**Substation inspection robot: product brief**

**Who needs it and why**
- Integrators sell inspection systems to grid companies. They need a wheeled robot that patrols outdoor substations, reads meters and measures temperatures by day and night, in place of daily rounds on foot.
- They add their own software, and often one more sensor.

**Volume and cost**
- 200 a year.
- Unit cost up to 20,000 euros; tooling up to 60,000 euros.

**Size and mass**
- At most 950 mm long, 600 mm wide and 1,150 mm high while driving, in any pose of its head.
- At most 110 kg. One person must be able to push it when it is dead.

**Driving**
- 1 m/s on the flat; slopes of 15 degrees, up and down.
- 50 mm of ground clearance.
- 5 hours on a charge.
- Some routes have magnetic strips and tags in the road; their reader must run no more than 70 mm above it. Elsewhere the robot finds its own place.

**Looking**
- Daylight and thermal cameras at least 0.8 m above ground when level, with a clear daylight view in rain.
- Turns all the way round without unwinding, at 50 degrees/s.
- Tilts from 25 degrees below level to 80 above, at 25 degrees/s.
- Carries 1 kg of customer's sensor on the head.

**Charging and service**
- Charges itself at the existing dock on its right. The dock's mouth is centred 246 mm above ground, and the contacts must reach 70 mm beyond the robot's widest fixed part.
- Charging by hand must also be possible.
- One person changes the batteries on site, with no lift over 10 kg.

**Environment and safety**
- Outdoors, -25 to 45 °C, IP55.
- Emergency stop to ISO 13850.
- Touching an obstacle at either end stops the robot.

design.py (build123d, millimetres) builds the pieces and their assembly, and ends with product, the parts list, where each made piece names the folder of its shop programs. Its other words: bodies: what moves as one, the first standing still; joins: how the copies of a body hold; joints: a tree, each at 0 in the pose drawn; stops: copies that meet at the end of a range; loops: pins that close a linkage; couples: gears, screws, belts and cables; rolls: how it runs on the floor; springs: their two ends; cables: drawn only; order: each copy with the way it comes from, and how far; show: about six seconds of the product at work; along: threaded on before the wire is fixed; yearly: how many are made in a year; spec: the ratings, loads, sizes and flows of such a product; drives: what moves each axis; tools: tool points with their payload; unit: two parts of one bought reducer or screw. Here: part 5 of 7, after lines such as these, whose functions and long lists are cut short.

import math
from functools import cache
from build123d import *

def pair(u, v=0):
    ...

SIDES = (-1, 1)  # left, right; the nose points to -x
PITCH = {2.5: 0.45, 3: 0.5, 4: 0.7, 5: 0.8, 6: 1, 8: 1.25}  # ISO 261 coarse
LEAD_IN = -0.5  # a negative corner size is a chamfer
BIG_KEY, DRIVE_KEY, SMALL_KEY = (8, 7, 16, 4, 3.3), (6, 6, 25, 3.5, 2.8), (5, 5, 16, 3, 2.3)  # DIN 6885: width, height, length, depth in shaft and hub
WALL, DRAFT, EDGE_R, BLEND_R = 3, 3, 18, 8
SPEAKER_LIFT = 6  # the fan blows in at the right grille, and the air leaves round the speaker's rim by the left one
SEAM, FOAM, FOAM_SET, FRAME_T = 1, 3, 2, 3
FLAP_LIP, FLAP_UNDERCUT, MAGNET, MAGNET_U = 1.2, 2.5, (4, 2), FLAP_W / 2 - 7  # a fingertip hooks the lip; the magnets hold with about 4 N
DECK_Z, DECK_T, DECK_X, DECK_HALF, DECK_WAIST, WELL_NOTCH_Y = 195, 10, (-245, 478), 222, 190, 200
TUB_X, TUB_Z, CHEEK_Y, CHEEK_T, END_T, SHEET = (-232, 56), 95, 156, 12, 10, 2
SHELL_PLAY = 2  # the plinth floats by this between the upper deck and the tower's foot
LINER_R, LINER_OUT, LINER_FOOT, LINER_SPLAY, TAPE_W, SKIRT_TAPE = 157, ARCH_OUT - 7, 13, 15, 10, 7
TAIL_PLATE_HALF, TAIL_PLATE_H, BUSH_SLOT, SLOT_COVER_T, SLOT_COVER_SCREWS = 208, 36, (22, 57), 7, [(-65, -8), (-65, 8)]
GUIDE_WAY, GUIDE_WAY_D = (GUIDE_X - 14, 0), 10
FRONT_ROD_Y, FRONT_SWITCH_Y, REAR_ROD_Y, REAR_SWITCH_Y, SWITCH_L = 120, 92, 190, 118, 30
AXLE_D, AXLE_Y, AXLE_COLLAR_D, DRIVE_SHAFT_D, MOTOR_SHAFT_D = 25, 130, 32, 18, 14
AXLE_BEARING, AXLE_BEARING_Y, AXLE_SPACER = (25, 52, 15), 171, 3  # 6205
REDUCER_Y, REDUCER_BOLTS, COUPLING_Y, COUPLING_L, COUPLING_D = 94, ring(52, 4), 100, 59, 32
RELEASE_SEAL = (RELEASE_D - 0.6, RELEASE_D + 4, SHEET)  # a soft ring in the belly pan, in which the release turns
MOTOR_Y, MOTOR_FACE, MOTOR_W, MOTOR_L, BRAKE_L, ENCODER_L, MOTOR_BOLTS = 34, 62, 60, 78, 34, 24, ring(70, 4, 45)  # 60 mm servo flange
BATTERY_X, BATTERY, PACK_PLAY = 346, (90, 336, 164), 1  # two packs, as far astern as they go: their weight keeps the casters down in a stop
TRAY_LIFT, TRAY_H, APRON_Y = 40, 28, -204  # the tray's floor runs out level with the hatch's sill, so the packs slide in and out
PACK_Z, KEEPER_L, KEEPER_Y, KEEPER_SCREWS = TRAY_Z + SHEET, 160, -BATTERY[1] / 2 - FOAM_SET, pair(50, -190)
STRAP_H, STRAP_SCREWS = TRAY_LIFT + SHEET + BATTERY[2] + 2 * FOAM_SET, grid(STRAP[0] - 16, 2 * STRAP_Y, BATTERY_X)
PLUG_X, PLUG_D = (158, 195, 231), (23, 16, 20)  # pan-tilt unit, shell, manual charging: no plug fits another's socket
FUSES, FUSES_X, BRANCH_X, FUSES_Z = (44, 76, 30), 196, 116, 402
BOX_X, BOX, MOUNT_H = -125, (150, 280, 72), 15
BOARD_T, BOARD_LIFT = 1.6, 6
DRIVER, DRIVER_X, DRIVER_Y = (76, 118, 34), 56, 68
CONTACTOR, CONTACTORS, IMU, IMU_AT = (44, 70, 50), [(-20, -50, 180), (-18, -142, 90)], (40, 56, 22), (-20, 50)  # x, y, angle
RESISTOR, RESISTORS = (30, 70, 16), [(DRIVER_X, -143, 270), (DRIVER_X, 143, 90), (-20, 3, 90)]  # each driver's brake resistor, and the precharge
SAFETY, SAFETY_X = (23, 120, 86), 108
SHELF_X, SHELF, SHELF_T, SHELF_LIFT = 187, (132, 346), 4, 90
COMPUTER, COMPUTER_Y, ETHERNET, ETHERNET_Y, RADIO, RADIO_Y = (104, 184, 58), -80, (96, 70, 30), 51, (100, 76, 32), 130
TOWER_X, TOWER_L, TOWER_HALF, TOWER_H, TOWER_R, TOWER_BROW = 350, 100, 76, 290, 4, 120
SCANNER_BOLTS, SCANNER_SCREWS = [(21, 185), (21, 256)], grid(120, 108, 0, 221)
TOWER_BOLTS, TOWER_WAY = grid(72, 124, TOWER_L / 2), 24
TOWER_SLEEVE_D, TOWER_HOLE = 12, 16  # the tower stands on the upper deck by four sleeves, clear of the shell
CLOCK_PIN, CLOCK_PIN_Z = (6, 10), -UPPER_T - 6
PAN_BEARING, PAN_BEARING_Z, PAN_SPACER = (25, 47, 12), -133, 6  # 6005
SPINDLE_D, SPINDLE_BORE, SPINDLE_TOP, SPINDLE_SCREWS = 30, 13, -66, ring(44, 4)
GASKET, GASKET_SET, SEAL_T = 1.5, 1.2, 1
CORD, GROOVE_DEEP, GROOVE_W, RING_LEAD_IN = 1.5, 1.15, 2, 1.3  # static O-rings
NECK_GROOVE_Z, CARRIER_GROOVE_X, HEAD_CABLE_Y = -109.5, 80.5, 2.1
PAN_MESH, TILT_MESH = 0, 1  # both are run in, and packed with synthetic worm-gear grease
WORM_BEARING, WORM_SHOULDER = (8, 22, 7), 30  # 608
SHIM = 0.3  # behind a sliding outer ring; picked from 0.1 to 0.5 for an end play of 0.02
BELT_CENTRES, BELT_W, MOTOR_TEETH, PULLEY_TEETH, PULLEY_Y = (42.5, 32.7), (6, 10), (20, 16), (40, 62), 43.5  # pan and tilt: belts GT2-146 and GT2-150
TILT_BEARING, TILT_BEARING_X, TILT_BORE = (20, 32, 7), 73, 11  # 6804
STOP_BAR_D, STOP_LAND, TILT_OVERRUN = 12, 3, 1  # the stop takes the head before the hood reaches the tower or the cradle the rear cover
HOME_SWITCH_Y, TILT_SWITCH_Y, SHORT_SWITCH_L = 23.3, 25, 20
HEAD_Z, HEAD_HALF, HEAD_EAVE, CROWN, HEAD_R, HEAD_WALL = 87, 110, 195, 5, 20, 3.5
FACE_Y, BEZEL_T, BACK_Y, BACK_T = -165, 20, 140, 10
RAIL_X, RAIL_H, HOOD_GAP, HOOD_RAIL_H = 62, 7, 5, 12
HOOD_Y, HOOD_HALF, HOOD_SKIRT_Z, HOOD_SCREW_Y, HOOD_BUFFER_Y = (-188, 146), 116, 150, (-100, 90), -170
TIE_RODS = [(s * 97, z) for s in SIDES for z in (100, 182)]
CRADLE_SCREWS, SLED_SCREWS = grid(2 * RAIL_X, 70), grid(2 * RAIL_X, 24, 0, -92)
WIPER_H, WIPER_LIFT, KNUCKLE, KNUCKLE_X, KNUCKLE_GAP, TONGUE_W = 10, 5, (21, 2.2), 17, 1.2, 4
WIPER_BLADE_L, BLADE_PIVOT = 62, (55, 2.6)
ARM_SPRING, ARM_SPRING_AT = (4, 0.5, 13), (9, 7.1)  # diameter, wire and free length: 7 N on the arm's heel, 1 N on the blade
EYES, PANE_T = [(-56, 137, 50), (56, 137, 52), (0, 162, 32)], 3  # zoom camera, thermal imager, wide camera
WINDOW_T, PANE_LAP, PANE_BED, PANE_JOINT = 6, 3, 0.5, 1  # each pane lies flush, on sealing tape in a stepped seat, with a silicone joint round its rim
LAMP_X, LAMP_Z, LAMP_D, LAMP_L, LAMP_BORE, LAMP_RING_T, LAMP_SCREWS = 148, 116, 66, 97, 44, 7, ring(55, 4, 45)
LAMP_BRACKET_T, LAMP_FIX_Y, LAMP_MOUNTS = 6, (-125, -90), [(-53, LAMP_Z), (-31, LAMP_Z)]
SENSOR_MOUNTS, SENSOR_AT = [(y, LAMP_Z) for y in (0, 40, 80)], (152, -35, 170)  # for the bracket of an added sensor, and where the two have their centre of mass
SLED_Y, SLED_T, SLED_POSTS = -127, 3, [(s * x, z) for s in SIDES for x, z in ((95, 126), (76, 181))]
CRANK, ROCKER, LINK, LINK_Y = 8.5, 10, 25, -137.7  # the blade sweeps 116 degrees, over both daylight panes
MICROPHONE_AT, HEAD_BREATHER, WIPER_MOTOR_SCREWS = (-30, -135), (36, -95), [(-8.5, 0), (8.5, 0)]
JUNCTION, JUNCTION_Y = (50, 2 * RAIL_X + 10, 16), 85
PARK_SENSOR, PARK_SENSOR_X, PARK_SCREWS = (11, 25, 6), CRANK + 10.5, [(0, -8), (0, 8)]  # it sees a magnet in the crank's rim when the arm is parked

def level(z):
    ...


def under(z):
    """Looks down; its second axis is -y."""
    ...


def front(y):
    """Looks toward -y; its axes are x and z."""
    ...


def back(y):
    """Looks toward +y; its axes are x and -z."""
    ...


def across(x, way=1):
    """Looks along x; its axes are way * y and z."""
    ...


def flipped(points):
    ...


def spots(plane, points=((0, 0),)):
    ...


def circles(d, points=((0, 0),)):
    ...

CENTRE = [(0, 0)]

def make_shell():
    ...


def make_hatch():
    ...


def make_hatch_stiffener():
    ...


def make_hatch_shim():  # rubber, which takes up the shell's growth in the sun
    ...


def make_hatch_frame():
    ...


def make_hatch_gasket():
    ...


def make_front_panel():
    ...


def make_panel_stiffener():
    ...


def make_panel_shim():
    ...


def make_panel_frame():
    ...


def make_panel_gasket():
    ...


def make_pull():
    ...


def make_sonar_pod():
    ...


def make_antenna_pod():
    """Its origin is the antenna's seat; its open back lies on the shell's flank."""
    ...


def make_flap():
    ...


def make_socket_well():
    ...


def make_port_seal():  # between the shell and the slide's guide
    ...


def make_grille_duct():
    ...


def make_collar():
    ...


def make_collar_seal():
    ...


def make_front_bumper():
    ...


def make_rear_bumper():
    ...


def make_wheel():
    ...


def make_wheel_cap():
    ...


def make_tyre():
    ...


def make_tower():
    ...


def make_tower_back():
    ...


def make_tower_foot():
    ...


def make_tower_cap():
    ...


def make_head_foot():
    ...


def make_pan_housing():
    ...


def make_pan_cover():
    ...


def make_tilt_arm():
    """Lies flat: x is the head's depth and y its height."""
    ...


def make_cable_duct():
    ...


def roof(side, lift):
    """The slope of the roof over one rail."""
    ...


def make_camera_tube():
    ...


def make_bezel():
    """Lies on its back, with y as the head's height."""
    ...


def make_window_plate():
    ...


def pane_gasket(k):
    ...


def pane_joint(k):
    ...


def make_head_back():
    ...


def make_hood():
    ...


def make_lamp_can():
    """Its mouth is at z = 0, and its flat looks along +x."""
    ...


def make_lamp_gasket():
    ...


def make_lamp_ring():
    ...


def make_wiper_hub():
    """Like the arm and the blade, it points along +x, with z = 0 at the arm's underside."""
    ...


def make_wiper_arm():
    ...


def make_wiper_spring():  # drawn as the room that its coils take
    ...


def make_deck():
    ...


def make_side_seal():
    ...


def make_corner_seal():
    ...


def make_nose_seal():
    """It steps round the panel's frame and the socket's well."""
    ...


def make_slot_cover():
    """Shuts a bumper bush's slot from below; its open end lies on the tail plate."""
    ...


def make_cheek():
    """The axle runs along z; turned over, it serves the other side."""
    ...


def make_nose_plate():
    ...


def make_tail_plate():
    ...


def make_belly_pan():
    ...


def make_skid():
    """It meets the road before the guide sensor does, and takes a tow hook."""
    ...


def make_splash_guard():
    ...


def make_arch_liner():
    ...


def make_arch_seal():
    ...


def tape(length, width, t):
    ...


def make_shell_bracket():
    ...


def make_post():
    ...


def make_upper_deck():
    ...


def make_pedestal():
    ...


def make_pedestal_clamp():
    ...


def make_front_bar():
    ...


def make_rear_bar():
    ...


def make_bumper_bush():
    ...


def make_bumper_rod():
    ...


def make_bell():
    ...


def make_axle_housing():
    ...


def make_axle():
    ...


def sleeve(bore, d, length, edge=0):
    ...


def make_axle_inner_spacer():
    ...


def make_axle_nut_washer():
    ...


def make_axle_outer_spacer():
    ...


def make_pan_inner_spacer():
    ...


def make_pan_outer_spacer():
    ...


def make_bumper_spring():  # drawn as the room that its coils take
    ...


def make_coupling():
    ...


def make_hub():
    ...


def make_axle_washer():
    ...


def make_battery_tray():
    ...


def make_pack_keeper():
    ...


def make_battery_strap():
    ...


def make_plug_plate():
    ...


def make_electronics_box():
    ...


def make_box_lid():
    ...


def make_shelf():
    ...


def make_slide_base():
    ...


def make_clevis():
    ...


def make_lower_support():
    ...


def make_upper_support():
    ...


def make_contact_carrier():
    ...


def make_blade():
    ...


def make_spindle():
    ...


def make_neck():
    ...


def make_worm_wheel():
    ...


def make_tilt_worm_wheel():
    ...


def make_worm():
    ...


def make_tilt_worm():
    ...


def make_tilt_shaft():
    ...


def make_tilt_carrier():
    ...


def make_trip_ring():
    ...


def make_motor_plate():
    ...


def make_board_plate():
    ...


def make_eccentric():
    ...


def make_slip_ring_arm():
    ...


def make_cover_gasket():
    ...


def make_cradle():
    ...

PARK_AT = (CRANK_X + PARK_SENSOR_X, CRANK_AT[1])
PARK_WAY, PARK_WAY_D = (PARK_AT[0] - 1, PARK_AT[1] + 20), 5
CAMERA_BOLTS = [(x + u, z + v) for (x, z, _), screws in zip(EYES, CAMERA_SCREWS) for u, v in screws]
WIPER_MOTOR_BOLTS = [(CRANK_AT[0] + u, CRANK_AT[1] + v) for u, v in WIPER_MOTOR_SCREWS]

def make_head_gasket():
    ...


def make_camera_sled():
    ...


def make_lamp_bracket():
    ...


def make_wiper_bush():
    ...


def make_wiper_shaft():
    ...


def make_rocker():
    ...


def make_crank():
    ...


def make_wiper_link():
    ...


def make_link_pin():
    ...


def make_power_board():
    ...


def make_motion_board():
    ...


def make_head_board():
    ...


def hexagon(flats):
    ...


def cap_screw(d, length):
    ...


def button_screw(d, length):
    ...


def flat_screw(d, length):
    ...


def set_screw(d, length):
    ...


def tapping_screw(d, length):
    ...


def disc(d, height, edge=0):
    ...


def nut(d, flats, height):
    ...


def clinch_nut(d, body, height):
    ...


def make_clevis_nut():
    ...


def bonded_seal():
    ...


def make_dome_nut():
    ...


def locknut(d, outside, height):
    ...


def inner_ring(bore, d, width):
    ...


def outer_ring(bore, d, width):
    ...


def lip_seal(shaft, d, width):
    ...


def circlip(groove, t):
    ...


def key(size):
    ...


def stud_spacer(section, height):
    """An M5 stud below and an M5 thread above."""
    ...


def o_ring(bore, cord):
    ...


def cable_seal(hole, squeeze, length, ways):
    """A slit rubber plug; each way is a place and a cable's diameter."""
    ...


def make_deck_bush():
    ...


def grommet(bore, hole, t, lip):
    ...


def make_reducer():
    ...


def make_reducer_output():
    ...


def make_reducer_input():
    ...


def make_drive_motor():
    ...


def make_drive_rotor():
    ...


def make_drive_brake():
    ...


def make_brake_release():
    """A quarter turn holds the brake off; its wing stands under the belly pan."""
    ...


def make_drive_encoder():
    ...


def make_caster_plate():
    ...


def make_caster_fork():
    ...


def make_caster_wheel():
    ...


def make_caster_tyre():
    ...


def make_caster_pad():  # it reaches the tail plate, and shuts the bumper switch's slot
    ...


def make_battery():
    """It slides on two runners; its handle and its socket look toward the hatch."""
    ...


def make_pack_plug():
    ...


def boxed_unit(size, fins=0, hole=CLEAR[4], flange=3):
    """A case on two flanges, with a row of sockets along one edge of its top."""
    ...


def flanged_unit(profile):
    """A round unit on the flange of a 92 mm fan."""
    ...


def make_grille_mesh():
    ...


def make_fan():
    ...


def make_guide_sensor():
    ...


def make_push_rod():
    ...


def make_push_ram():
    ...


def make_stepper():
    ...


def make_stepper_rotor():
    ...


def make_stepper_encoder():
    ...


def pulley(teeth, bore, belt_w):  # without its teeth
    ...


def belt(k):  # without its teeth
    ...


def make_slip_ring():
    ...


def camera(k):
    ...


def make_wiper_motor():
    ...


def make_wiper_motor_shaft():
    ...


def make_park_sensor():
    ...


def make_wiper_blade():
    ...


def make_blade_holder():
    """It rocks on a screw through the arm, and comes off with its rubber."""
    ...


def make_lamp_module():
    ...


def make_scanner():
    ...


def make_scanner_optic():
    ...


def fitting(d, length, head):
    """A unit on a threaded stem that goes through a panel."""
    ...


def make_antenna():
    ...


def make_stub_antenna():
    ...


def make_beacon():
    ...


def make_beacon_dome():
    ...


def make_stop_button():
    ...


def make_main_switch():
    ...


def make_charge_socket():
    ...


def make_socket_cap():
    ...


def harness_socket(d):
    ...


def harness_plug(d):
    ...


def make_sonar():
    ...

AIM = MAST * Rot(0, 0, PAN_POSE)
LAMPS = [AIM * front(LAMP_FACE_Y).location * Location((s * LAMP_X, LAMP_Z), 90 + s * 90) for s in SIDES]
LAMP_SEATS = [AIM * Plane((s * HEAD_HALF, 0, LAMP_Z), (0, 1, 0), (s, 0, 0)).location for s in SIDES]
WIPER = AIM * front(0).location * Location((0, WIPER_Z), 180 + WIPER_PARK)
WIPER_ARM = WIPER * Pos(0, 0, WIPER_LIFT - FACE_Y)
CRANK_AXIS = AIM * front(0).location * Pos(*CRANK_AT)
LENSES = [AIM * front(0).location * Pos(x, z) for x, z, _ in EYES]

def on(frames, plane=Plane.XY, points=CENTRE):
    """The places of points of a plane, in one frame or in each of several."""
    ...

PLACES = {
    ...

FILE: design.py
    "Dome nut": on(AIM, back(BACK_Y + SEAL_T), flipped(TIE_RODS)),
    "Hood": [AIM],
    "Hood buffer": [AIM * roof(s, HOOD_GAP).location * Pos(0, HOOD_BUFFER_Y) for s in SIDES],
    "Hood screw": [at for s in SIDES for at in on(AIM, roof(s, HOOD_GAP + SHEET), [(0, y) for y in HOOD_SCREW_Y])],
    "Window plate": on(AIM, front(FACE_Y + WINDOW_T)),
    "Zoom pane": on(LENSES[0], level(-FACE_Y - PANE_T)),
    "Thermal pane": on(LENSES[1], level(-FACE_Y - PANE_T)),
    "Wide pane": on(LENSES[2], level(-FACE_Y - PANE_T)),
    "Zoom gasket": on(LENSES[0], under(-FACE_Y - PANE_T)),
    "Zoom sealant": on(LENSES[0], level(-FACE_Y - PANE_T)),
    "Thermal gasket": on(LENSES[1], under(-FACE_Y - PANE_T)),
    "Thermal sealant": on(LENSES[1], level(-FACE_Y - PANE_T)),
    "Wide gasket": on(LENSES[2], under(-FACE_Y - PANE_T)),
    "Wide sealant": on(LENSES[2], level(-FACE_Y - PANE_T)),
    "Camera sled": [AIM],
    "Sled spacer": on(AIM, front(SLED_Y), SLED_POSTS),
    "Sled post screw": on(AIM, back(SLED_Y + SLED_T), flipped(SLED_POSTS)),
    "Sled nut": on(AIM, level(HEAD_Z + RAIL_H + SLED_T), SLED_SCREWS),
    "Sled washer": on(AIM, under(HEAD_Z), flipped(SLED_SCREWS)),
    "Sled screw": on(AIM, under(HEAD_Z - SEAL_T), flipped(SLED_SCREWS)),
    "Zoom camera": on(LENSES[0], level(-SLED_Y - SLED_T)),
    "Thermal camera": on(LENSES[1], level(-SLED_Y - SLED_T)),
    "Wide camera": on(LENSES[2], level(-SLED_Y - SLED_T)),
    "Camera screw": on(AIM, front(SLED_Y), CAMERA_BOLTS),
    "Junction": [AIM * Location((0, JUNCTION_Y, HEAD_Z + RAIL_H), 90)],
    "Junction washer": on(AIM, under(HEAD_Z), pair(RAIL_X, -JUNCTION_Y)),
    "Junction screw": on(AIM, under(HEAD_Z - SEAL_T), pair(RAIL_X, -JUNCTION_Y)),
    "Microphone": on(AIM, level(HEAD_Z), [MICROPHONE_AT]),
    "Wiper motor": on(CRANK_AXIS, level(-SLED_Y - SLED_T)),
    "Wiper motor shaft": on(CRANK_AXIS, level(-SLED_Y - SLED_T)),
    "Wiper motor screw": on(AIM, front(SLED_Y), WIPER_MOTOR_BOLTS),
    "Crank": on(CRANK_AXIS, level(2 - SLED_Y)),
    "Crank screw": on(CRANK_AXIS, across(-9.5, -1), [(0, 5.2 - SLED_Y)]),
    "Park magnet": on(CRANK_AXIS, across(CRANK + 3.5 - MAGNET[1]), [(0, 5.2 - SLED_Y)]),
    "Sled grommet": on(AIM, front(SLED_Y), [PARK_WAY]),
    "Park sensor": on(AIM, front(SLED_Y), [PARK_AT]),
    "Park sensor screw": on(on(AIM, front(SLED_Y), [PARK_AT]), level(PARK_SENSOR[2]), PARK_SCREWS),
    "Wiper link": on(CRANK_AXIS, level(-LINK_Y - SHEET), [(0, CRANK - LINK)]),
    "Link pin": on(CRANK_AXIS, level(0.3 - LINK_Y), [(0, CRANK)]) + on(CRANK_AXIS, under(-LINK_Y - SHEET - 0.3), [(0, LINK - CRANK)]),
    "Rocker": on(WIPER, level(0.3 - LINK_Y)),
    "Wiper shaft": on(WIPER, level(0.3 - LINK_Y)),
    "Wiper seal": on(WIPER, level(25.05 - LINK_Y)),
    "Wiper bush": on(WIPER, level(-FACE_Y)),
    "Wiper hub": [WIPER_ARM],
    "Wiper spring": on(WIPER_ARM, across(ARM_SPRING_AT[0]), [(0, ARM_SPRING_AT[1])]),
    "Knuckle pin": on(WIPER_ARM, front(5), [KNUCKLE]),
    "Wiper arm": [WIPER_ARM],
    "Wiper screw": on(WIPER, across(-6.5, -1), [(0, 3.7 - LINK_Y), (0, 9 - FACE_Y)]),
    "Wiper washer": on(WIPER, level(13 - FACE_Y)),
    "Wiper end screw": on(WIPER, level(13.5 - FACE_Y)),
    "Wiper blade": [WIPER_ARM],
    "Blade holder": [WIPER_ARM],
    "Blade pivot": on(WIPER_ARM, front(-4), [BLADE_PIVOT]),
    "Lamp bracket": LAMP_SEATS,
    "Lamp can screw": on(LAMP_SEATS, under(0), [(y, 0) for y in LAMP_FIX_Y]),
    "Lamp bracket screw": on(LAMP_SEATS, level(LAMP_BRACKET_T), [(y, 0) for y, _ in LAMP_MOUNTS]),
    "Sensor hole washer": on(LAMP_SEATS[1], Plane.XY, [(y, 0) for y, _ in SENSOR_MOUNTS]),
    "Sensor hole screw": on(LAMP_SEATS[1], level(SEAL_T), [(y, 0) for y, _ in SENSOR_MOUNTS]),
    "Cable bush": on(LAMP_SEATS, level(-7.5), [(LAMP_FIX_Y[1] + 15, 0)]),
    "Lamp can": LAMPS,
    "White lamp": LAMPS[:1],
    "Infrared lamp": LAMPS[1:],
    "Lamp gasket": on(LAMPS, level((GASKET_SET - GASKET) / 2)),
    "Lamp glass": on(LAMPS, level(GASKET_SET)),
    "Lamp ring": on(LAMPS, level(GASKET_SET)),
    "Lamp ring screw": on(LAMPS, level(GASKET_SET + LAMP_RING_T - 3.5), LAMP_SCREWS),
}


def placed(name, piece):
    return [at * piece for at in PLACES[name]]


if __name__ == "__main__":
    assembly = Compound(children=[
        *placed("Deck", make_deck()),  # Deck
        *placed("Cheek", make_cheek()),  # Cheek
        *placed("Nose plate", make_nose_plate()),  # Nose plate
        *placed("Tail plate", make_tail_plate()),  # Tail plate
        *placed("Frame screw", flat_screw(6, 25)),  # Frame screw
        *placed("Tail screw", cap_screw(5, 20)),  # Tail screw
        *placed("Belly pan", make_belly_pan()),  # Belly pan
        *placed("Belly nut", clinch_nut(4, 7.9, 2)),  # Belly nut
        *placed("Skid", make_skid()),  # Skid
        *placed("Belly screw", button_screw(6, 16)),  # Belly screw
        *placed("Deck bush", make_deck_bush()),  # Deck bush
        *placed("Release seal", sleeve(*RELEASE_SEAL)),  # Release seal
        *placed("Guide cable seal", cable_seal(GUIDE_WAY_D, 0.45, DECK_T, [(0, 4)])),  # Guide cable seal
        *placed("Splash guard", make_splash_guard()),  # Splash guard
        *placed("Arch liner", make_arch_liner()),  # Arch liner
        *placed("Arch seal", make_arch_seal()),  # Arch seal
        *placed("Guard screw", button_screw(5, 10)),  # Guard screw
        *placed("Side seal", make_side_seal()),  # Side seal
        *placed("Nose seal", make_nose_seal()),  # Nose seal
        *placed("Tail seal", tape(2 * TAIL_PLATE_HALF, 24, SKIRT_TAPE)),  # Tail seal
        *placed("Corner seal", make_corner_seal()),  # Corner seal
        *placed("Slot cover", make_slot_cover()),  # Slot cover
        *placed("Slot cover screw", button_screw(4, 16)),  # Slot cover screw
        *placed("Post", make_post()),  # Post
        *placed("Post screw", cap_screw(8, 25)),  # Post screw
        *placed("Upper deck", make_upper_deck()),  # Upper deck
        *placed("Upper screw", flat_screw(8, 25)),  # Upper screw
        *placed("Pedestal", make_pedestal()),  # Pedestal
        *placed("Pedestal pin", disc(*CLOCK_PIN, LEAD_IN)),  # Pedestal pin
        *placed("Pedestal clamp", make_pedestal_clamp()),  # Pedestal clamp
        *placed("Ring screw", cap_screw(6, 25)),  # Ring screw
        *placed("Pedestal screw", cap_screw(8, 35)),  # Pedestal screw
        *placed("Axle housing", make_axle_housing()),  # Axle housing
        *placed("Housing screw", cap_screw(6, 20)),  # Housing screw
        *placed("Axle", make_axle()),  # Axle
        *placed("Axle bearing inner", inner_ring(*AXLE_BEARING)),  # Axle bearing inner
        *placed("Axle bearing outer", outer_ring(*AXLE_BEARING)),  # Axle bearing outer
        *placed("Axle inner spacer", make_axle_inner_spacer()),  # Axle inner spacer
        *placed("Axle outer spacer", make_axle_outer_spacer()),  # Axle outer spacer
        *placed("Axle circlip", circlip(55, 2)),  # Axle circlip
        *placed("Axle seal", lip_seal(AXLE_COLLAR_D, AXLE_BEARING[1], 7)),  # Axle seal
        *placed("Axle nut washer", make_axle_nut_washer()),  # Axle nut washer
        *placed("Axle nut", locknut(20, 32, 6)),  # Axle nut
        *placed("Drive key", key(DRIVE_KEY)),  # Drive key
        *placed("Coupling", make_coupling()),  # Coupling
        *placed("Coupling screw", set_screw(5, 6)),  # Coupling screw
        *placed("Bell", make_bell()),  # Bell
        *placed("Reducer", make_reducer()),  # Reducer
        *placed("Reducer output", make_reducer_output()),  # Reducer output
        *placed("Reducer input", make_reducer_input()),  # Reducer input
        *placed("Reducer screw", cap_screw(5, 80)),  # Reducer screw
        *placed("Drive motor", make_drive_motor()),  # Drive motor
        *placed("Drive rotor", make_drive_rotor()),  # Drive rotor
        *placed("Drive brake", make_drive_brake()),  # Drive brake
        *placed("Brake release", make_brake_release()),  # Brake release
        *placed("Drive encoder", make_drive_encoder()),  # Drive encoder
        *placed("Motor key", key(SMALL_KEY)),  # Motor key
        *placed("Motor screw", cap_screw(5, 16)),  # Motor screw
        *placed("Hub key", key(BIG_KEY)),  # Hub key
        *placed("Hub", make_hub()),  # Hub
        *placed("Axle washer", make_axle_washer()),  # Axle washer
        *placed("Axle screw", flat_screw(8, 20)),  # Axle screw
        *placed("Wheel", make_wheel()),  # Wheel
        *placed("Tyre", make_tyre()),  # Tyre
        *placed("Wheel screw", cap_screw(8, 16)),  # Wheel screw
        *placed("Wheel cap", make_wheel_cap()),  # Wheel cap
        *placed("Cap screw", button_screw(4, 12)),  # Cap screw
        *placed("Caster pad", make_caster_pad()),  # Caster pad
        *placed("Caster plate", make_caster_plate()),  # Caster plate
        *placed("Caster fork", make_caster_fork()),  # Caster fork
        *placed("Caster wheel", make_caster_wheel()),  # Caster wheel
        *placed("Caster tyre", make_caster_tyre()),  # Caster tyre
        *placed("Caster screw", cap_screw(8, 20)),  # Caster screw
        *placed("Bumper bush", make_bumper_bush()),  # Bumper bush
        *placed("Bumper rod", make_bumper_rod()),  # Bumper rod
        *placed("Bumper spring", make_bumper_spring()),  # Bumper spring
        *placed("Bumper switch", disc(8, SWITCH_L)),  # Bumper switch
        *placed("Bumper switch nut", nut(8, 13, 4)),  # Bumper switch nut
        *placed("Front bar", make_front_bar()),  # Front bar
        *placed("Rear bar", make_rear_bar()),  # Rear bar
        *placed("Front bumper", make_front_bumper()),  # Front bumper
        *placed("Rear bumper", make_rear_bumper()),  # Rear bumper
        *placed("Bumper washer", sleeve(5.3, 15, 1.2)),  # Bumper washer
        *placed("Bumper screw", cap_screw(5, 12)),  # Bumper screw
        *placed("Guide sensor", make_guide_sensor()),  # Guide sensor
        *placed("Guide screw", cap_screw(4, 12)),  # Guide screw
        *placed("Battery tray", make_battery_tray()),  # Battery tray
        *placed("Tray stud", disc(5, 10)),  # Tray stud
        *placed("Tray spacer", nut(5, 10, TRAY_LIFT)),  # Tray spacer
        *placed("Tray screw", cap_screw(5, 20)),  # Tray screw
        *placed("Battery", make_battery()),  # Battery
        *placed("Pack plug", make_pack_plug()),  # Pack plug
        *placed("Pack keeper", make_pack_keeper()),  # Pack keeper
        *placed("Keeper foam", tape(KEEPER_L - 10, 25, FOAM)),  # Keeper foam
        *placed("Keeper nut", clinch_nut(5, 8.7, 2)),  # Keeper nut
        *placed("Keeper screw", fitting(5, 10, [(20, 0, LEAD_IN), (20, 4, LEAD_IN), (0, 4)])),  # Keeper screw
        *placed("Strap spacer", stud_spacer(hexagon(10), STRAP_H)),  # Strap spacer
        *placed("Battery strap", make_battery_strap()),  # Battery strap
        *placed("Strap foam", tape(2 * BATTERY[0] - 10, 25, -2 * FOAM)),  # Strap foam
        *placed("Strap screw", button_screw(5, 10)),  # Strap screw
        *placed("Plug plate", make_plug_plate()),  # Plug plate
        *placed("Plug plate screw", button_screw(5, 12)),  # Plug plate screw
        *placed("Fuse block", boxed_unit(FUSES)),  # Fuse block
        *placed("Branch fuse block", boxed_unit(FUSES)),  # Branch fuse block
        *placed("Fuse screw", cap_screw(4, 8)),  # Fuse screw
        *placed("Harness socket", harness_socket(PLUG_D[1])),  # Harness socket
        *placed("Harness nut", nut(PLUG_D[1], 19, 3)),  # Harness nut
        *placed("Harness plug", harness_plug(PLUG_D[1])),  # Harness plug
        *placed("Head socket", harness_socket(PLUG_D[0])),  # Head socket
        *placed("Head socket nut", nut(PLUG_D[0], 27, 4)),  # Head socket nut
        *placed("Head plug", harness_plug(PLUG_D[0])),  # Head plug
        *placed("Power socket", harness_socket(PLUG_D[2])),  # Power socket
        *placed("Power socket nut", nut(PLUG_D[2], 24, 4)),  # Power socket nut
        *placed("Power plug", harness_plug(PLUG_D[2])),  # Power plug
        *placed("Damper", stud_spacer(circles(22), MOUNT_H)),  # Damper
        *placed("Damper screw", cap_screw(5, 10)),  # Damper screw
        *placed("Electronics box", make_electronics_box()),  # Electronics box
        *placed("Board standoff", sleeve(3, 4.2, 8)),  # Board standoff
        *placed("Power board", make_power_board()),  # Power board
        *placed("Motion board", make_motion_board()),  # Motion board
        *placed("Board screw", cap_screw(3, 6)),  # Board screw
        *placed("Grommet", grommet(18, 22, SHEET, 2)),  # Grommet
        *placed("Box lid", make_box_lid()),  # Box lid
        *placed("Box nut", clinch_nut(3, 6.3, 1.5)),  # Box nut
        *placed("Lid screw", button_screw(3, 6)),  # Lid screw
        *placed("Servo driver", boxed_unit(DRIVER, 6)),  # Servo driver
        *placed("Contactor", boxed_unit(CONTACTOR)),  # Contactor
        *placed("Safety relay", boxed_unit(SAFETY)),  # Safety relay
        *placed("Power resistor", boxed_unit(RESISTOR)),  # Power resistor
        *placed("Inertial unit", boxed_unit(IMU)),  # Inertial unit
        *placed("Shelf spacer", stud_spacer(hexagon(10), SHELF_LIFT)),  # Shelf spacer
        *placed("Shelf", make_shelf()),  # Shelf
        *placed("Shelf screw", cap_screw(5, 10)),  # Shelf screw
        *placed("Computer", boxed_unit(COMPUTER, 10)),  # Computer
        *placed("Network hub", boxed_unit(ETHERNET)),  # Network hub
        *placed("Radio", boxed_unit(RADIO)),  # Radio
        *placed("Unit screw", cap_screw(4, 8)),  # Unit screw
        *placed("Slide base", make_slide_base()),  # Slide base
        *placed("Clevis", make_clevis()),  # Clevis
        *placed("Clevis screw", cap_screw(4, 8)),  # Clevis screw
        *placed("Clevis bolt", cap_screw(6, 55)),  # Clevis bolt
        *placed("Clevis nut", make_clevis_nut()),  # Clevis nut
        *placed("Push rod", make_push_rod()),  # Push rod
        *placed("Push ram", make_push_ram()),  # Push ram
        *placed("Lower support", make_lower_support()),  # Lower support
        *placed("Upper support", make_upper_support()),  # Upper support
        *placed("Support screw", cap_screw(4, 50)),  # Support screw
        *placed("Slide key", key(SMALL_KEY)),  # Slide key
        *placed("Contact carrier", make_contact_carrier()),  # Contact carrier
        *placed("Ram pin", disc(5, 24, LEAD_IN)),  # Ram pin
        *placed("Target pin", disc(5, 8, LEAD_IN)),  # Target pin
        *placed("Blade", make_blade()),  # Blade
        *placed("Blade screw", button_screw(4, 12)),  # Blade screw
        *placed("Dock switch", disc(8, SWITCH_L)),  # Dock switch
        *placed("Retract switch", disc(8, SWITCH_L)),  # Retract switch
        *placed("Shell", make_shell()),  # Shell
        *placed("Shell bracket", make_shell_bracket()),  # Shell bracket
        *placed("Bracket nut", clinch_nut(5, 8.7, 2)),  # Bracket nut
        *placed("Shell screw", cap_screw(5, 16)),  # Shell screw
        *placed("Port seal", make_port_seal()),  # Port seal
        *placed("Hatch gasket", make_hatch_gasket()),  # Hatch gasket
        *placed("Hatch shim", make_hatch_shim()),  # Hatch shim
        *placed("Hatch frame", make_hatch_frame()),  # Hatch frame
        *placed("Hatch nut", clinch_nut(4, 7.9, 2)),  # Hatch nut
        *placed("Hatch", make_hatch()),  # Hatch
        *placed("Hatch stiffener", make_hatch_stiffener()),  # Hatch stiffener
        *placed("Hatch screw", button_screw(4, 14)),  # Hatch screw
        *placed("Panel gasket", make_panel_gasket()),  # Panel gasket
        *placed("Panel shim", make_panel_shim()),  # Panel shim
        *placed("Panel frame", make_panel_frame()),  # Panel frame
        *placed("Panel nut", clinch_nut(4, 7.9, 2)),  # Panel nut
        *placed("Front panel", make_front_panel()),  # Front panel
        *placed("Panel stiffener", make_panel_stiffener()),  # Panel stiffener
        *placed("Panel screw", button_screw(4, 10)),  # Panel screw
        *placed("Pull", make_pull()),  # Pull
        *placed("Sonar pod", make_sonar_pod()),  # Sonar pod

        *placed("Sonar", make_sonar()),  # Sonar
        *placed("Socket well", make_socket_well()),  # Socket well
        *placed("Flap", make_flap()),  # Flap
        *placed("Flap pin", disc(2, 45, -0.2)),  # Flap pin
        *placed("Flap magnet", disc(*MAGNET)),  # Flap magnet
        *placed("Charge socket", make_charge_socket()),  # Charge socket
        *placed("Socket nut", nut(20, 24, 4)),  # Socket nut
        *placed("Socket cap", make_socket_cap()),  # Socket cap
        *placed("Grille duct", make_grille_duct()),  # Grille duct
        *placed("Grille mesh", make_grille_mesh()),  # Grille mesh
        *placed("Speaker spacer", sleeve(3.6, 7, SPEAKER_LIFT)),  # Speaker spacer
        *placed("Speaker", flanged_unit([(0, 14), (24, 14), (82, 0), (88, 0), (88, 4), (50, 20), (50, 30), (0, 30)])),  # Speaker
        *placed("Speaker screw", tapping_screw(3.5, 19)),  # Speaker screw
        *placed("Fan", make_fan()),  # Fan
        *placed("Grille screw", tapping_screw(3.5, 13)),  # Grille screw
        *placed("Collar", make_collar()),  # Collar
        *placed("Collar seal", make_collar_seal()),  # Collar seal
        *placed("Beacon", make_beacon()),  # Beacon
        *placed("Beacon dome", make_beacon_dome()),  # Beacon dome
        *placed("Stop button", make_stop_button()),  # Stop button
        *placed("Deck nut", nut(22, 27, 5)),  # Deck nut
        *placed("Antenna", make_antenna()),  # Antenna
        *placed("Antenna nut", nut(12, 15, 3)),  # Antenna nut
        *placed("Antenna pod", make_antenna_pod()),  # Antenna pod
        *placed("Stub antenna", make_stub_antenna()),  # Stub antenna
        *placed("Main switch", make_main_switch()),  # Main switch
        *placed("Switch nut", nut(19, 22, 4)),  # Switch nut
        *placed("Tower cable seal", cable_seal(TOWER_WAY, 1.4, 16, [(-4, 4), (4, 5)])),  # Tower cable seal
        *placed("Tower sleeve", sleeve(6.4, TOWER_SLEEVE_D, WALL + 2 * SHELL_PLAY, -0.3)),  # Tower sleeve
        *placed("Tower seal", sleeve(TOWER_SLEEVE_D, TOWER_HOLE + 10, FOAM)),  # Tower seal
        *placed("Tower foot", make_tower_foot()),  # Tower foot
        *placed("Tower", make_tower()),  # Tower
        *placed("Tower screw", cap_screw(6, 35)),  # Tower screw
        *placed("Tower back", make_tower_back()),  # Tower back
        *placed("Tower nut", clinch_nut(3, 6.3, 1.5)),  # Tower nut
        *placed("Tower back screw", button_screw(3, 6)),  # Tower back screw
        *placed("Scanner", make_scanner()),  # Scanner
        *placed("Scanner optic", make_scanner_optic()),  # Scanner optic
        *placed("Scanner bolt", cap_screw(6, 10)),  # Scanner bolt
        *placed("Scanner screw", cap_screw(4, 10)),  # Scanner screw
        *placed("Tower cap", make_tower_cap()),  # Tower cap
        *placed("Head foot", make_head_foot()),  # Head foot
        *placed("Foot screw", cap_screw(8, 30)),  # Foot screw
        *placed("Spindle", make_spindle()),  # Spindle
        *placed("Spindle O-ring", o_ring(53, CORD)),  # Spindle O-ring
        *placed("Spindle screw", cap_screw(5, 16)),  # Spindle screw
        *placed("Neck", make_neck()),  # Neck
        *placed("Neck O-ring", o_ring(61, CORD)),  # Neck O-ring
        *placed("Neck screw", cap_screw(4, 12)),  # Neck screw
        *placed("Pan bearing inner", inner_ring(*PAN_BEARING)),  # Pan bearing inner
        *placed("Pan bearing outer", outer_ring(*PAN_BEARING)),  # Pan bearing outer
        *placed("Pan inner spacer", make_pan_inner_spacer()),  # Pan inner spacer
        *placed("Pan outer spacer", make_pan_outer_spacer()),  # Pan outer spacer
        *placed("Pan circlip", circlip(49.5, 1.75)),  # Pan circlip
        *placed("Pan seal", lip_seal(SPINDLE_D, PAN_BEARING[1], 6)),  # Pan seal
        *placed("Wheel key", key(BIG_KEY)),  # Wheel key
        *placed("Worm wheel", make_worm_wheel()),  # Worm wheel
        *placed("Tilt worm wheel", make_tilt_worm_wheel()),  # Tilt worm wheel
        *placed("Home screw", set_screw(5, 10)),  # Home screw
        *placed("Worm wheel screw", set_screw(5, 8)),  # Worm wheel screw
        *placed("Spindle nut", locknut(25, 38, 7)),  # Spindle nut
        *placed("Slip ring", make_slip_ring()),  # Slip ring
        *placed("Slip ring rotor", disc(8, 34)),  # Slip ring rotor
        *placed("Slip ring screw", cap_screw(2.5, 6)),  # Slip ring screw
        *placed("Slip ring arm", make_slip_ring_arm()),  # Slip ring arm
        *placed("Ring arm nut", clinch_nut(3, 6.3, 1.5)),  # Ring arm nut
        *placed("Ring arm screw", cap_screw(3, 10)),  # Ring arm screw
        *placed("Pan housing", make_pan_housing()),  # Pan housing
        *placed("Breather", fitting(5, 5, [(7, 0), (7, 6, 1), (0, 6)])),  # Breather
        *placed("Tilt shaft", make_tilt_shaft()),  # Tilt shaft
        *placed("Trip key", key(BIG_KEY)),  # Trip key
        *placed("Trip ring", make_trip_ring()),  # Trip ring
        *placed("Trip screw", set_screw(5, 6)),  # Trip screw
        *placed("Tilt carrier", make_tilt_carrier()),  # Tilt carrier
        *placed("Tilt bearing inner", inner_ring(*TILT_BEARING)),  # Tilt bearing inner
        *placed("Tilt bearing outer", outer_ring(*TILT_BEARING)),  # Tilt bearing outer
        *placed("Tilt shim", sleeve(28, TILT_BEARING[1] - 0.1, SHIM)),  # Tilt shim
        *placed("Tilt seal", lip_seal(TILT_BEARING[0], 28, 4)),  # Tilt seal
        *placed("Carrier O-ring", o_ring(37, CORD)),  # Carrier O-ring
        *placed("Carrier screw", flat_screw(4, 12)),  # Carrier screw
        *placed("Motor plate", make_motor_plate()),  # Motor plate
        *placed("Board plate", make_board_plate()),  # Board plate
        *placed("Plate dowel", disc(4, 12, -0.4)),  # Plate dowel
        *placed("Plate screw", cap_screw(4, 16)),  # Plate screw
        *placed("Plate washer", sleeve(4.3, 9, 0.8)),  # Plate washer
        *placed("Eccentric", make_eccentric()),  # Eccentric
        *placed("Eccentric screw", cap_screw(4, 20)),  # Eccentric screw
        *placed("Stop bar", disc(STOP_BAR_D, 80, LEAD_IN)),  # Stop bar
        *placed("Tilt switch", disc(8, SHORT_SWITCH_L)),  # Tilt switch
        *placed("Home switch", disc(8, SHORT_SWITCH_L)),  # Home switch
        *placed("Head switch nut", nut(8, 13, 4)),  # Head switch nut
        *placed("Worm", make_worm()),  # Worm
        *placed("Tilt worm", make_tilt_worm()),  # Tilt worm
        *placed("Worm bearing inner", inner_ring(*WORM_BEARING)),  # Worm bearing inner
        *placed("Worm bearing outer", outer_ring(*WORM_BEARING)),  # Worm bearing outer
        *placed("Worm shim", sleeve(16, WORM_BEARING[1] - 0.1, SHIM)),  # Worm shim
        *placed("Stepper", make_stepper()),  # Stepper
        *placed("Stepper rotor", make_stepper_rotor()),  # Stepper rotor
        *placed("Stepper encoder", make_stepper_encoder()),  # Stepper encoder
        *placed("Stepper screw", cap_screw(3, 10)),  # Stepper screw
        *placed("Motor pulley", pulley(MOTOR_TEETH[PAN_MESH], 5, BELT_W[PAN_MESH])),  # Motor pulley
        *placed("Tilt motor pulley", pulley(MOTOR_TEETH[TILT_MESH], 5, BELT_W[TILT_MESH])),  # Tilt motor pulley
        *placed("Worm pulley", pulley(PULLEY_TEETH[PAN_MESH], 8, BELT_W[PAN_MESH])),  # Worm pulley
        *placed("Tilt pulley", pulley(PULLEY_TEETH[TILT_MESH], 8, BELT_W[TILT_MESH])),  # Tilt pulley
        *placed("Motor pulley screw", set_screw(3, 5)),  # Motor pulley screw
        *placed("Worm pulley screw", set_screw(3, 5)),  # Worm pulley screw
        *placed("Belt", belt(0)),  # Belt
        *placed("Tilt belt", belt(1)),  # Tilt belt
        *placed("Board spacer", sleeve(3.2, 6, BOARD_LIFT)),  # Board spacer
        *placed("Head board", make_head_board()),  # Head board
        *placed("Head board screw", cap_screw(3, 12)),  # Head board screw
        *placed("Cover gasket", make_cover_gasket()),  # Cover gasket
        *placed("Pan cover", make_pan_cover()),  # Pan cover
        *placed("Cover washer", bonded_seal()),  # Cover washer
        *placed("Low cover screw", cap_screw(4, 30)),  # Low cover screw
        *placed("High cover screw", button_screw(4, 16)),  # High cover screw
        *placed("Tilt arm", make_tilt_arm()),  # Tilt arm
        *placed("Clamp screw", cap_screw(5, 40)),  # Clamp screw
        *placed("Arm set screw", set_screw(5, 12)),  # Arm set screw
        *placed("Cradle", make_cradle()),  # Cradle
        *placed("Arm screw", button_screw(5, 20)),  # Arm screw
        *placed("Cradle screw", flat_screw(5, 16)),  # Cradle screw
        *placed("Head cable seal", cable_seal(TILT_BORE, 0.45, 6, pair(HEAD_CABLE_Y, 3.5))),  # Head cable seal
        *placed("Cable duct", make_cable_duct()),  # Cable duct
        *placed("Duct screw", button_screw(3, 10)),  # Duct screw
        *placed("Shaft plug", fitting(TILT_BORE, 8, [(18, 0), (18, 2, 1.5), (0, 2)])),  # Shaft plug
        *placed("Camera tube", make_camera_tube()),  # Camera tube
        *placed("Bezel", make_bezel()),  # Bezel
        *placed("Head back", make_head_back()),  # Head back
        *placed("Head gasket", make_head_gasket()),  # Head gasket
        *placed("Tie rod", disc(4, -300)),  # Tie rod
        *placed("Dome washer", bonded_seal()),  # Dome washer
        *placed("Dome nut", make_dome_nut()),  # Dome nut
        *placed("Hood", make_hood()),  # Hood
        *placed("Hood buffer", disc(6, -3)),  # Hood buffer
        *placed("Hood screw", button_screw(4, 8)),  # Hood screw
        *placed("Window plate", make_window_plate()),  # Window plate
        *placed("Zoom pane", disc(EYES[0][2], PANE_T)),  # Zoom pane
        *placed("Thermal pane", disc(EYES[1][2], PANE_T)),  # Thermal pane
        *placed("Wide pane", disc(EYES[2][2], PANE_T)),  # Wide pane
        *placed("Zoom gasket", pane_gasket(0)),  # Zoom gasket
        *placed("Zoom sealant", pane_joint(0)),  # Zoom sealant
        *placed("Thermal gasket", pane_gasket(1)),  # Thermal gasket
        *placed("Thermal sealant", pane_joint(1)),  # Thermal sealant
        *placed("Wide gasket", pane_gasket(2)),  # Wide gasket
        *placed("Wide sealant", pane_joint(2)),  # Wide sealant
        *placed("Camera sled", make_camera_sled()),  # Camera sled
        *placed("Sled spacer", sleeve(4.3, 8, SLED_Y - FACE_Y - BEZEL_T)),  # Sled spacer
        *placed("Sled post screw", cap_screw(4, 30)),  # Sled post screw
        *placed("Sled nut", clinch_nut(4, 7.9, 2)),  # Sled nut
        *placed("Sled washer", bonded_seal()),  # Sled washer
        *placed("Sled screw", button_screw(4, 14)),  # Sled screw
        *placed("Zoom camera", camera(0)),  # Zoom camera
        *placed("Thermal camera", camera(1)),  # Thermal camera
        *placed("Wide camera", camera(2)),  # Wide camera
        *placed("Camera screw", cap_screw(3, 8)),  # Camera screw
        *placed("Junction", boxed_unit(JUNCTION, hole=4, flange=6)),  # Junction
        *placed("Junction washer", bonded_seal()),  # Junction washer
        *placed("Junction screw", button_screw(4, 14)),  # Junction screw
        *placed("Microphone", disc(9.9, 8)),  # Microphone
        *placed("Wiper motor", make_wiper_motor()),  # Wiper motor
        *placed("Wiper motor shaft", make_wiper_motor_shaft()),  # Wiper motor shaft
        *placed("Wiper motor screw", flat_screw(3, 8)),  # Wiper motor screw
        *placed("Crank", make_crank()),  # Crank
        *placed("Crank screw", set_screw(3, 8)),  # Crank screw
        *placed("Park magnet", disc(*MAGNET)),  # Park magnet
        *placed("Sled grommet", grommet(2.5, PARK_WAY_D, SLED_T, 1.5)),  # Sled grommet
        *placed("Park sensor", make_park_sensor()),  # Park sensor
        *placed("Park sensor screw", button_screw(3, 10)),  # Park sensor screw
        *placed("Wiper link", make_wiper_link()),  # Wiper link
        *placed("Link pin", make_link_pin()),  # Link pin
        *placed("Rocker", make_rocker()),  # Rocker
        *placed("Wiper shaft", make_wiper_shaft()),  # Wiper shaft
        *placed("Wiper seal", o_ring(4.2, 1)),  # Wiper seal
        *placed("Wiper bush", make_wiper_bush()),  # Wiper bush
        *placed("Wiper hub", make_wiper_hub()),  # Wiper hub
        *placed("Wiper spring", make_wiper_spring()),  # Wiper spring
        *placed("Knuckle pin", disc(2, 10, -0.2)),  # Knuckle pin
        *placed("Wiper arm", make_wiper_arm()),  # Wiper arm
        *placed("Wiper screw", set_screw(3, 4)),  # Wiper screw
        *placed("Wiper washer", sleeve(3.2, 7, 0.5)),  # Wiper washer
        *placed("Wiper end screw", cap_screw(3, 6)),  # Wiper end screw
        *placed("Wiper blade", make_wiper_blade()),  # Wiper blade
        *placed("Blade holder", make_blade_holder()),  # Blade holder
        *placed("Blade pivot", set_screw(3, 8)),  # Blade pivot
        *placed("Lamp bracket", make_lamp_bracket()),  # Lamp bracket
        *placed("Lamp can screw", flat_screw(4, 14)),  # Lamp can screw
        *placed("Lamp bracket screw", button_screw(4, 12)),  # Lamp bracket screw
        *placed("Sensor hole washer", bonded_seal()),  # Sensor hole washer
        *placed("Sensor hole screw", button_screw(4, 8)),  # Sensor hole screw
        *placed("Cable bush", sleeve(4.5, 6.4, 24)),  # Cable bush
        *placed("Lamp can", make_lamp_can()),  # Lamp can
        *placed("White lamp", make_lamp_module()),  # White lamp
        *placed("Infrared lamp", make_lamp_module()),  # Infrared lamp
        *placed("Lamp gasket", make_lamp_gasket()),  # Lamp gasket
        *placed("Lamp glass", disc(LAMP_BORE + 1.6, PANE_T, -0.3)),  # Lamp glass
        *placed("Lamp ring", make_lamp_ring()),  # Lamp ring
        *placed("Lamp ring screw", cap_screw(3, 10)),  # Lamp ring screw
    ])


def made(folder, material, finish, **more):
    return {"folder": folder, "material": material, "finish": finish, **more}


def bought(name, finish=None, grams=None, **more):
    return {k: v for k, v in {"bought": name, "finish": finish, "grams": grams, **more}.items() if v}


def inside(d, plane, points, depth, pitch=None):
    return [{"male": False, "d": d, "pitch": pitch or PITCH[d], "from": at.position, "to": (at * Pos(0, 0, -depth)).position} for at in spots(plane, points)]


def outside(d, pitch, to):
    return [{"male": True, "d": d, "pitch": pitch, "from": [0, 0, 0], "to": [0, 0, to]}]


def every(*names):
    return [f"{name}-{k + 1}" for name in names for k in range(len(PLACES[name]))]


def half(k, *names):
    """The first or the second half of the copies."""
    return [copy for name in names for copy in every(name)[k * len(PLACES[name]) // 2:(k + 1) * len(PLACES[name]) // 2]]


def point(frame, x=0, y=0, z=0):
    return (frame * Pos(x, y, z)).position


def way(frame, x=0, y=0, z=0):
    return point(frame, x, y, z) - frame.position


BONDED_SEAL = "bonded sealing washer 4.1 x 7.2 x 1"
SERVO_UNIT = "servo motor 60 mm, 36 V 200 W 3000 rpm, with encoder and 0.5 N m spring-applied brake with hand release"
REDUCER_UNIT = "right-angle planetary reducer 60 mm, 40:1, shaft 18"
CASTER_UNIT = "swivel caster 140 mm, double ball race, plate holes 80 x 60"
ACTUATOR_UNIT = "linear actuator 24 V, 120 mm, 150 N, with end switches"
STEPPER_UNIT = "stepper motor NEMA 17, 0.45 N m 1.5 A, with encoder"
SLIP_RING_UNIT = "capsule slip ring 13 mm, 18 ways, 2 A, 100 Mbit"
WIPER_UNIT = "gear motor 25 mm, 24 V 40 rpm 0.75 N m"
BLADE_UNIT = "camera wiper blade 62 long, in a holder with a centre eye"
SCANNER_UNIT = "outdoor laser scanner 190 degrees, 80 m, 24 V 22 W"
SCANNER_THREADS = (inside(6, front(SHEET - TOWER_HALF), SCANNER_BOLTS, 10) + inside(6, back(TOWER_HALF - SHEET), flipped(SCANNER_BOLTS), 10)
                   + inside(4, across(SHEET, -1), SCANNER_SCREWS, 9))

PIECES = {
    "Deck": made("deck", "aluminium 6061-T6", "dark grey paint"),
    "Cheek": made("cheek", "aluminium 6061-T6", "dark grey paint"),
    "Nose plate": made("nose_plate", "aluminium 6061-T6", "dark grey paint"),
    "Tail plate": made("tail_plate", "aluminium 6061-T6", "dark grey paint"),
    "Frame screw": bought("ISO10642 M6x25", "stainless steel"),
    "Tail screw": bought("ISO4762 M5x20", "stainless steel"),
    "Belly pan": made("belly_pan", "aluminium 5052-H32", "dark grey paint"),
    "Belly nut": bought("CLINCH M4"),
    "Skid": made("skid", "mild steel S235", "black paint"),
    "Belly screw": bought("ISO7380 M6x16", "stainless steel"),
    "Deck bush": bought("slit sealing insert 25, ways of 6, 4 and 3", "black rubber", 6, material="rubber EPDM"),
    "Release seal": bought("soft rubber ring 20.4 x 25 x 2", "black rubber", 0.4, material="rubber EPDM"),
    "Guide cable seal": bought("slit sealing insert 10, way of 4", "black rubber", 1, material="rubber EPDM"),
    "Splash guard": made("splash_guard", "aluminium 5052-H32", "dark grey paint"),
    "Arch liner": made("arch_liner", "aluminium 5052-H32", "dark grey paint"),
    "Arch seal": bought("self-adhesive closed-cell foam tape 10 x 7", "black foam", 3, material="foam"),
    "Guard screw": bought("ISO7380 M5x10", "stainless steel"),
    "Side seal": made("side_seal", "foam", "black foam"),
    "Nose seal": made("nose_seal", "foam", "black foam"),
    "Tail seal": bought("self-adhesive closed-cell foam tape 24 x 7", "black foam", 7, material="foam"),
    "Corner seal": made("corner_seal", "foam", "black foam"),
    "Slot cover": made("slot_cover", "PA12", "dark grey paint"),
    "Slot cover screw": bought("ISO7380 M4x16", "stainless steel"),
    "Post": made("post", "aluminium 6061-T6", "aluminium"),
    "Post screw": bought("ISO4762 M8x25", "stainless steel"),
    "Upper deck": made("upper_deck", "aluminium 6061-T6", "aluminium"),
    "Upper screw": bought("ISO10642 M8x25", "stainless steel"),
    "Pedestal": made("pedestal", "aluminium 6061-T6", "aluminium"),
    "Pedestal pin": bought("ISO2338 6x10"),
    "Pedestal clamp": made("pedestal_clamp", "aluminium 6061-T6", "aluminium"),
    "Ring screw": bought("ISO4762 M6x25", "stainless steel"),
    "Pedestal screw": bought("ISO4762 M8x35", "stainless steel"),
    "Axle housing": made("axle_housing", "aluminium 6061-T6", "dark grey paint"),
    "Housing screw": bought("ISO4762 M6x20", "stainless steel"),
    "Axle": made("axle", "steel C45", "zinc steel"),
    "Axle bearing inner": bought("BEARING 6205"),
    "Axle bearing outer": bought("BEARING 6205"),
    "Axle inner spacer": made("axle_inner_spacer", "stainless steel 303", "stainless steel"),
    "Axle outer spacer": made("axle_outer_spacer", "aluminium 6061-T6", "aluminium"),
    "Axle circlip": bought("circlip DIN 472 52x2", "blackened steel", 8, flexible=True, material="spring steel"),
    "Axle seal": bought("shaft seal DIN 3760 32x52x7", "black rubber", 12, material="rubber NBR"),
    "Axle nut washer": made("axle_nut_washer", "stainless steel 303", "stainless steel"),
    "Axle nut": bought("locknut KM4 M20x1", "steel", 19, threads=inside(20, under(0), CENTRE, 6, 1)),
    "Drive key": bought("parallel key DIN 6885 A 6x6x25", "steel", 7),
    "Coupling": made("coupling", "steel C45", "zinc steel"),
    "Coupling screw": bought("ISO4026 M5x6", "stainless steel"),
    "Bell": made("bell", "aluminium 6061-T6", "aluminium"),
    "Reducer": bought(REDUCER_UNIT, "aluminium", 1400, threads=inside(5, level(REDUCER_Y), REDUCER_BOLTS, 14) + inside(5, across(-MOTOR_FACE, -1), [(u, MOTOR_Y + v) for u, v in MOTOR_BOLTS], 12)),
    "Reducer output": bought(REDUCER_UNIT, "steel", 200),
    "Reducer input": bought(REDUCER_UNIT, "steel", 100),
    "Reducer screw": bought("ISO4762 M5x80", "stainless steel"),
    "Drive motor": bought(SERVO_UNIT, "black paint", 750),
    "Drive rotor": bought(SERVO_UNIT, "steel", 300),
    "Drive brake": bought(SERVO_UNIT, "dark grey paint", 400),
    "Brake release": bought(SERVO_UNIT, "blackened steel", 30),
    "Drive encoder": bought(SERVO_UNIT, "black plastic", 80),
    "Motor key": bought("parallel key DIN 6885 A 5x5x16", "steel", 3),
    "Motor screw": bought("ISO4762 M5x16", "stainless steel"),
    "Hub key": bought("parallel key DIN 6885 A 8x7x16", "steel", 6),
    "Hub": made("hub", "steel C45", "zinc steel"),
    "Axle washer": made("axle_washer", "stainless steel 303", "stainless steel"),
    "Axle screw": bought("ISO10642 M8x20", "stainless steel"),
    "Wheel": made("wheel", "aluminium 6061-T6", "aluminium"),
    "Tyre": bought("solid treaded tyre 290 x 60, bore 212", "black rubber", 1800, material="rubber NR"),
    "Wheel screw": bought("ISO4762 M8x16", "stainless steel"),
    "Wheel cap": made("wheel_cap", "aluminium 6061-T6", "aluminium"),
    "Cap screw": bought("ISO7380 M4x12", "stainless steel"),
    "Caster pad": made("caster_pad", "aluminium 5052-H32", "dark grey paint"),
    "Caster plate": bought(CASTER_UNIT, "blackened steel", 450),
    "Caster fork": bought(CASTER_UNIT, "blackened steel", 650),
    "Caster wheel": bought(CASTER_UNIT, "grey plastic", 250),
    "Caster tyre": bought(CASTER_UNIT, "black rubber", 260),
    "Caster screw": bought("ISO4762 M8x20", "stainless steel"),
    "Bumper bush": made("bumper_bush", "phosphor bronze", "bronze"),
    "Bumper rod": made("bumper_rod", "stainless steel 303", "stainless steel"),
    "Bumper spring": made("bumper_spring", "stainless steel 304", "stainless steel"),
    "Bumper switch": bought("inductive proximity switch M8x1 x 30, range 4 mm, normally closed, 24 V 200 mA, drop 1.5 V", "steel", 15, threads=outside(8, 1, SWITCH_L)),
    "Bumper switch nut": bought("ISO4035 M8x1"),
    "Front bar": made("front_bar", "mild steel S235", "zinc steel"),
    "Rear bar": made("rear_bar", "mild steel S235", "zinc steel"),
    "Front bumper": made("front_bumper", "HDPE", "#b4b7bc plastic"),
    "Rear bumper": made("rear_bumper", "HDPE", "#b4b7bc plastic"),
    "Bumper washer": bought("large washer ISO 7093, 5.3 x 15 x 1.2", "stainless steel", 1.5),
    "Bumper screw": bought("ISO4762 M5x12", "stainless steel"),
    "Guide sensor": bought("magnetic guide and RFID sensor 24 V 2 W", "dark grey plastic", 650),
    "Guide screw": bought("ISO4762 M4x12", "stainless steel"),
    "Battery tray": made("battery_tray", "mild steel S235", "zinc steel"),
    "Tray stud": bought("STUD M5x10"),
    "Tray spacer": bought("hexagon spacer M5 x 40, tapped through", "zinc steel", 22, threads=inside(5, level(TRAY_LIFT), CENTRE, TRAY_LIFT)),
    "Tray screw": bought("ISO4762 M5x20", "stainless steel"),
    "Battery": bought("LiFePO4 battery pack 36 V 25 Ah, IP65, for parallel use, with BMS protection, lock against charging below freezing, 100 W heater fed by the charger, thermistor, charge counter, CAN port, on-off input and 40 A fuse", "#27496d plastic", 9200),
    "Pack plug": bought("keyed angled plug, 2 poles of 50 A and 5 signal poles", "black plastic", 40),
    "Pack keeper": made("pack_keeper", "mild steel S235", "zinc steel"),
    "Keeper foam": bought("self-adhesive foam tape 25 x 3", "grey foam", 1, material="foam"),
    "Keeper nut": bought("CLINCH M5"),
    "Keeper screw": bought("knurled thumb screw DIN 653 M5 x 10", "stainless steel", 11, threads=outside(5, 0.8, -10)),
    "Strap spacer": bought("hexagon spacer M5 x 210, stud and thread", "zinc steel", 141, threads=outside(5, 0.8, -8) + inside(5, level(STRAP_H), CENTRE, 9)),
    "Battery strap": made("battery_strap", "mild steel S235", "zinc steel"),
    "Strap foam": bought("self-adhesive foam tape 25 x 6, faced with slip film", "grey foam", 3, material="foam"),
    "Strap screw": bought("ISO7380 M5x10", "stainless steel"),
    "Plug plate": made("plug_plate", "aluminium 5052-H32", "aluminium"),
    "Plug plate screw": bought("ISO7380 M5x12", "stainless steel"),
    "Fuse block": bought("covered fuse block 58 V with return bar and signal terminals, fuses of 50 A and 20 A", "black plastic", 120),
    "Branch fuse block": bought("covered fuse block 58 V with return bar, fuses of 20 A, 20 A and 10 A", "black plastic", 120),
    "Fuse screw": bought("ISO4762 M4x8", "stainless steel"),
    "Harness socket": bought("keyed circular panel socket M16, 14 poles of 3 A, IP67", "nickel", 18, threads=outside(PLUG_D[1], 0.75, -14) + outside(PLUG_D[1], 0.75, 10)),
    "Harness nut": bought("panel nut M16x0.75", "nickel", 3, threads=inside(PLUG_D[1], under(0), CENTRE, 3, 0.75)),
    "Harness plug": bought("keyed circular cable plug M16, 14 poles of 3 A, IP67", "nickel", 30, threads=inside(PLUG_D[1], under(3), CENTRE, 7, 0.75)),
    "Head socket": bought("keyed circular panel socket M23, 8 poles of 8 A and 4 screened Ethernet poles, IP67", "nickel", 45, threads=outside(PLUG_D[0], 1, -14) + outside(PLUG_D[0], 1, 10)),
    "Head socket nut": bought("panel nut M23x1", "nickel", 5, threads=inside(PLUG_D[0], under(0), CENTRE, 4, 1)),
    "Head plug": bought("keyed circular cable plug M23, 8 poles of 8 A and 4 screened Ethernet poles, IP67", "nickel", 70, threads=inside(PLUG_D[0], under(3), CENTRE, 7, 1)),
    "Power socket": bought("keyed circular panel socket M20, 2 poles of 25 A and 2 signal poles, IP67", "nickel", 30, threads=outside(PLUG_D[2], 1, -14) + outside(PLUG_D[2], 1, 10)),
    "Power socket nut": bought("panel nut M20x1", "nickel", 5, threads=inside(PLUG_D[2], under(0), CENTRE, 4, 1)),
    "Power plug": bought("keyed circular cable plug M20, 2 poles of 25 A and 2 signal poles, IP67", "nickel", 55, threads=inside(PLUG_D[2], under(3), CENTRE, 7, 1)),
    "Damper": bought("anti-vibration mount 22 x 15, M5 stud and thread", "black rubber", 16, threads=outside(5, 0.8, -8) + inside(5, level(MOUNT_H), CENTRE, 9)),
    "Damper screw": bought("ISO4762 M5x10", "stainless steel"),
    "Electronics box": made("electronics_box", "aluminium 5052-H32", "aluminium"),
    "Board standoff": bought("STANDOFF M3x8"),
    "Power board": made("power_board", "FR4", "green plastic"),
    "Motion board": made("motion_board", "FR4", "green plastic"),
    "Board screw": bought("ISO4762 M3x6", "stainless steel"),
    "Grommet": bought("grommet 22 x 18 x 2", "black rubber", 2, material="rubber EPDM"),
    "Box lid": made("box_lid", "aluminium 5052-H32", "aluminium"),
    "Box nut": bought("CLINCH M3"),
    "Lid screw": bought("ISO7380 M3x6", "stainless steel"),
    "Servo driver": bought("servo driver 24-60 V, 10 A, 30 A peak, CAN, two-channel safe torque off, brake chopper, brake output with its own supply", "black paint", 320),
    "Contactor": bought("DC contactor 48 V 50 A with mirror contact, coil 24 V 3 W", "black plastic", 220),
    "Safety relay": bought("configurable safety relay 24 V 2 W, two-channel and single inputs, contactor monitoring, four timed outputs of 2 A", "yellow plastic", 190),
    "Power resistor": bought("aluminium-housed resistor 15 ohm 50 W", "aluminium", 35),
    "Inertial unit": bought("inertial measuring unit 5 V, CAN", "#c8641e paint", 70),
    "Shelf spacer": bought("hexagon spacer M5 x 90, stud and thread", "zinc steel", 58, threads=outside(5, 0.8, -8) + inside(5, level(SHELF_LIFT), CENTRE, 9)),
    "Shelf": made("shelf", "aluminium 5052-H32", "aluminium"),
    "Shelf screw": bought("ISO4762 M5x10", "stainless steel"),
    "Computer": bought("fanless computer 12 V 25 W, with CAN port and audio amplifier", "dark grey paint", 1300),
    "Network hub": bought("five-port Ethernet unit 12 V 3 W", "#27496d paint", 220),
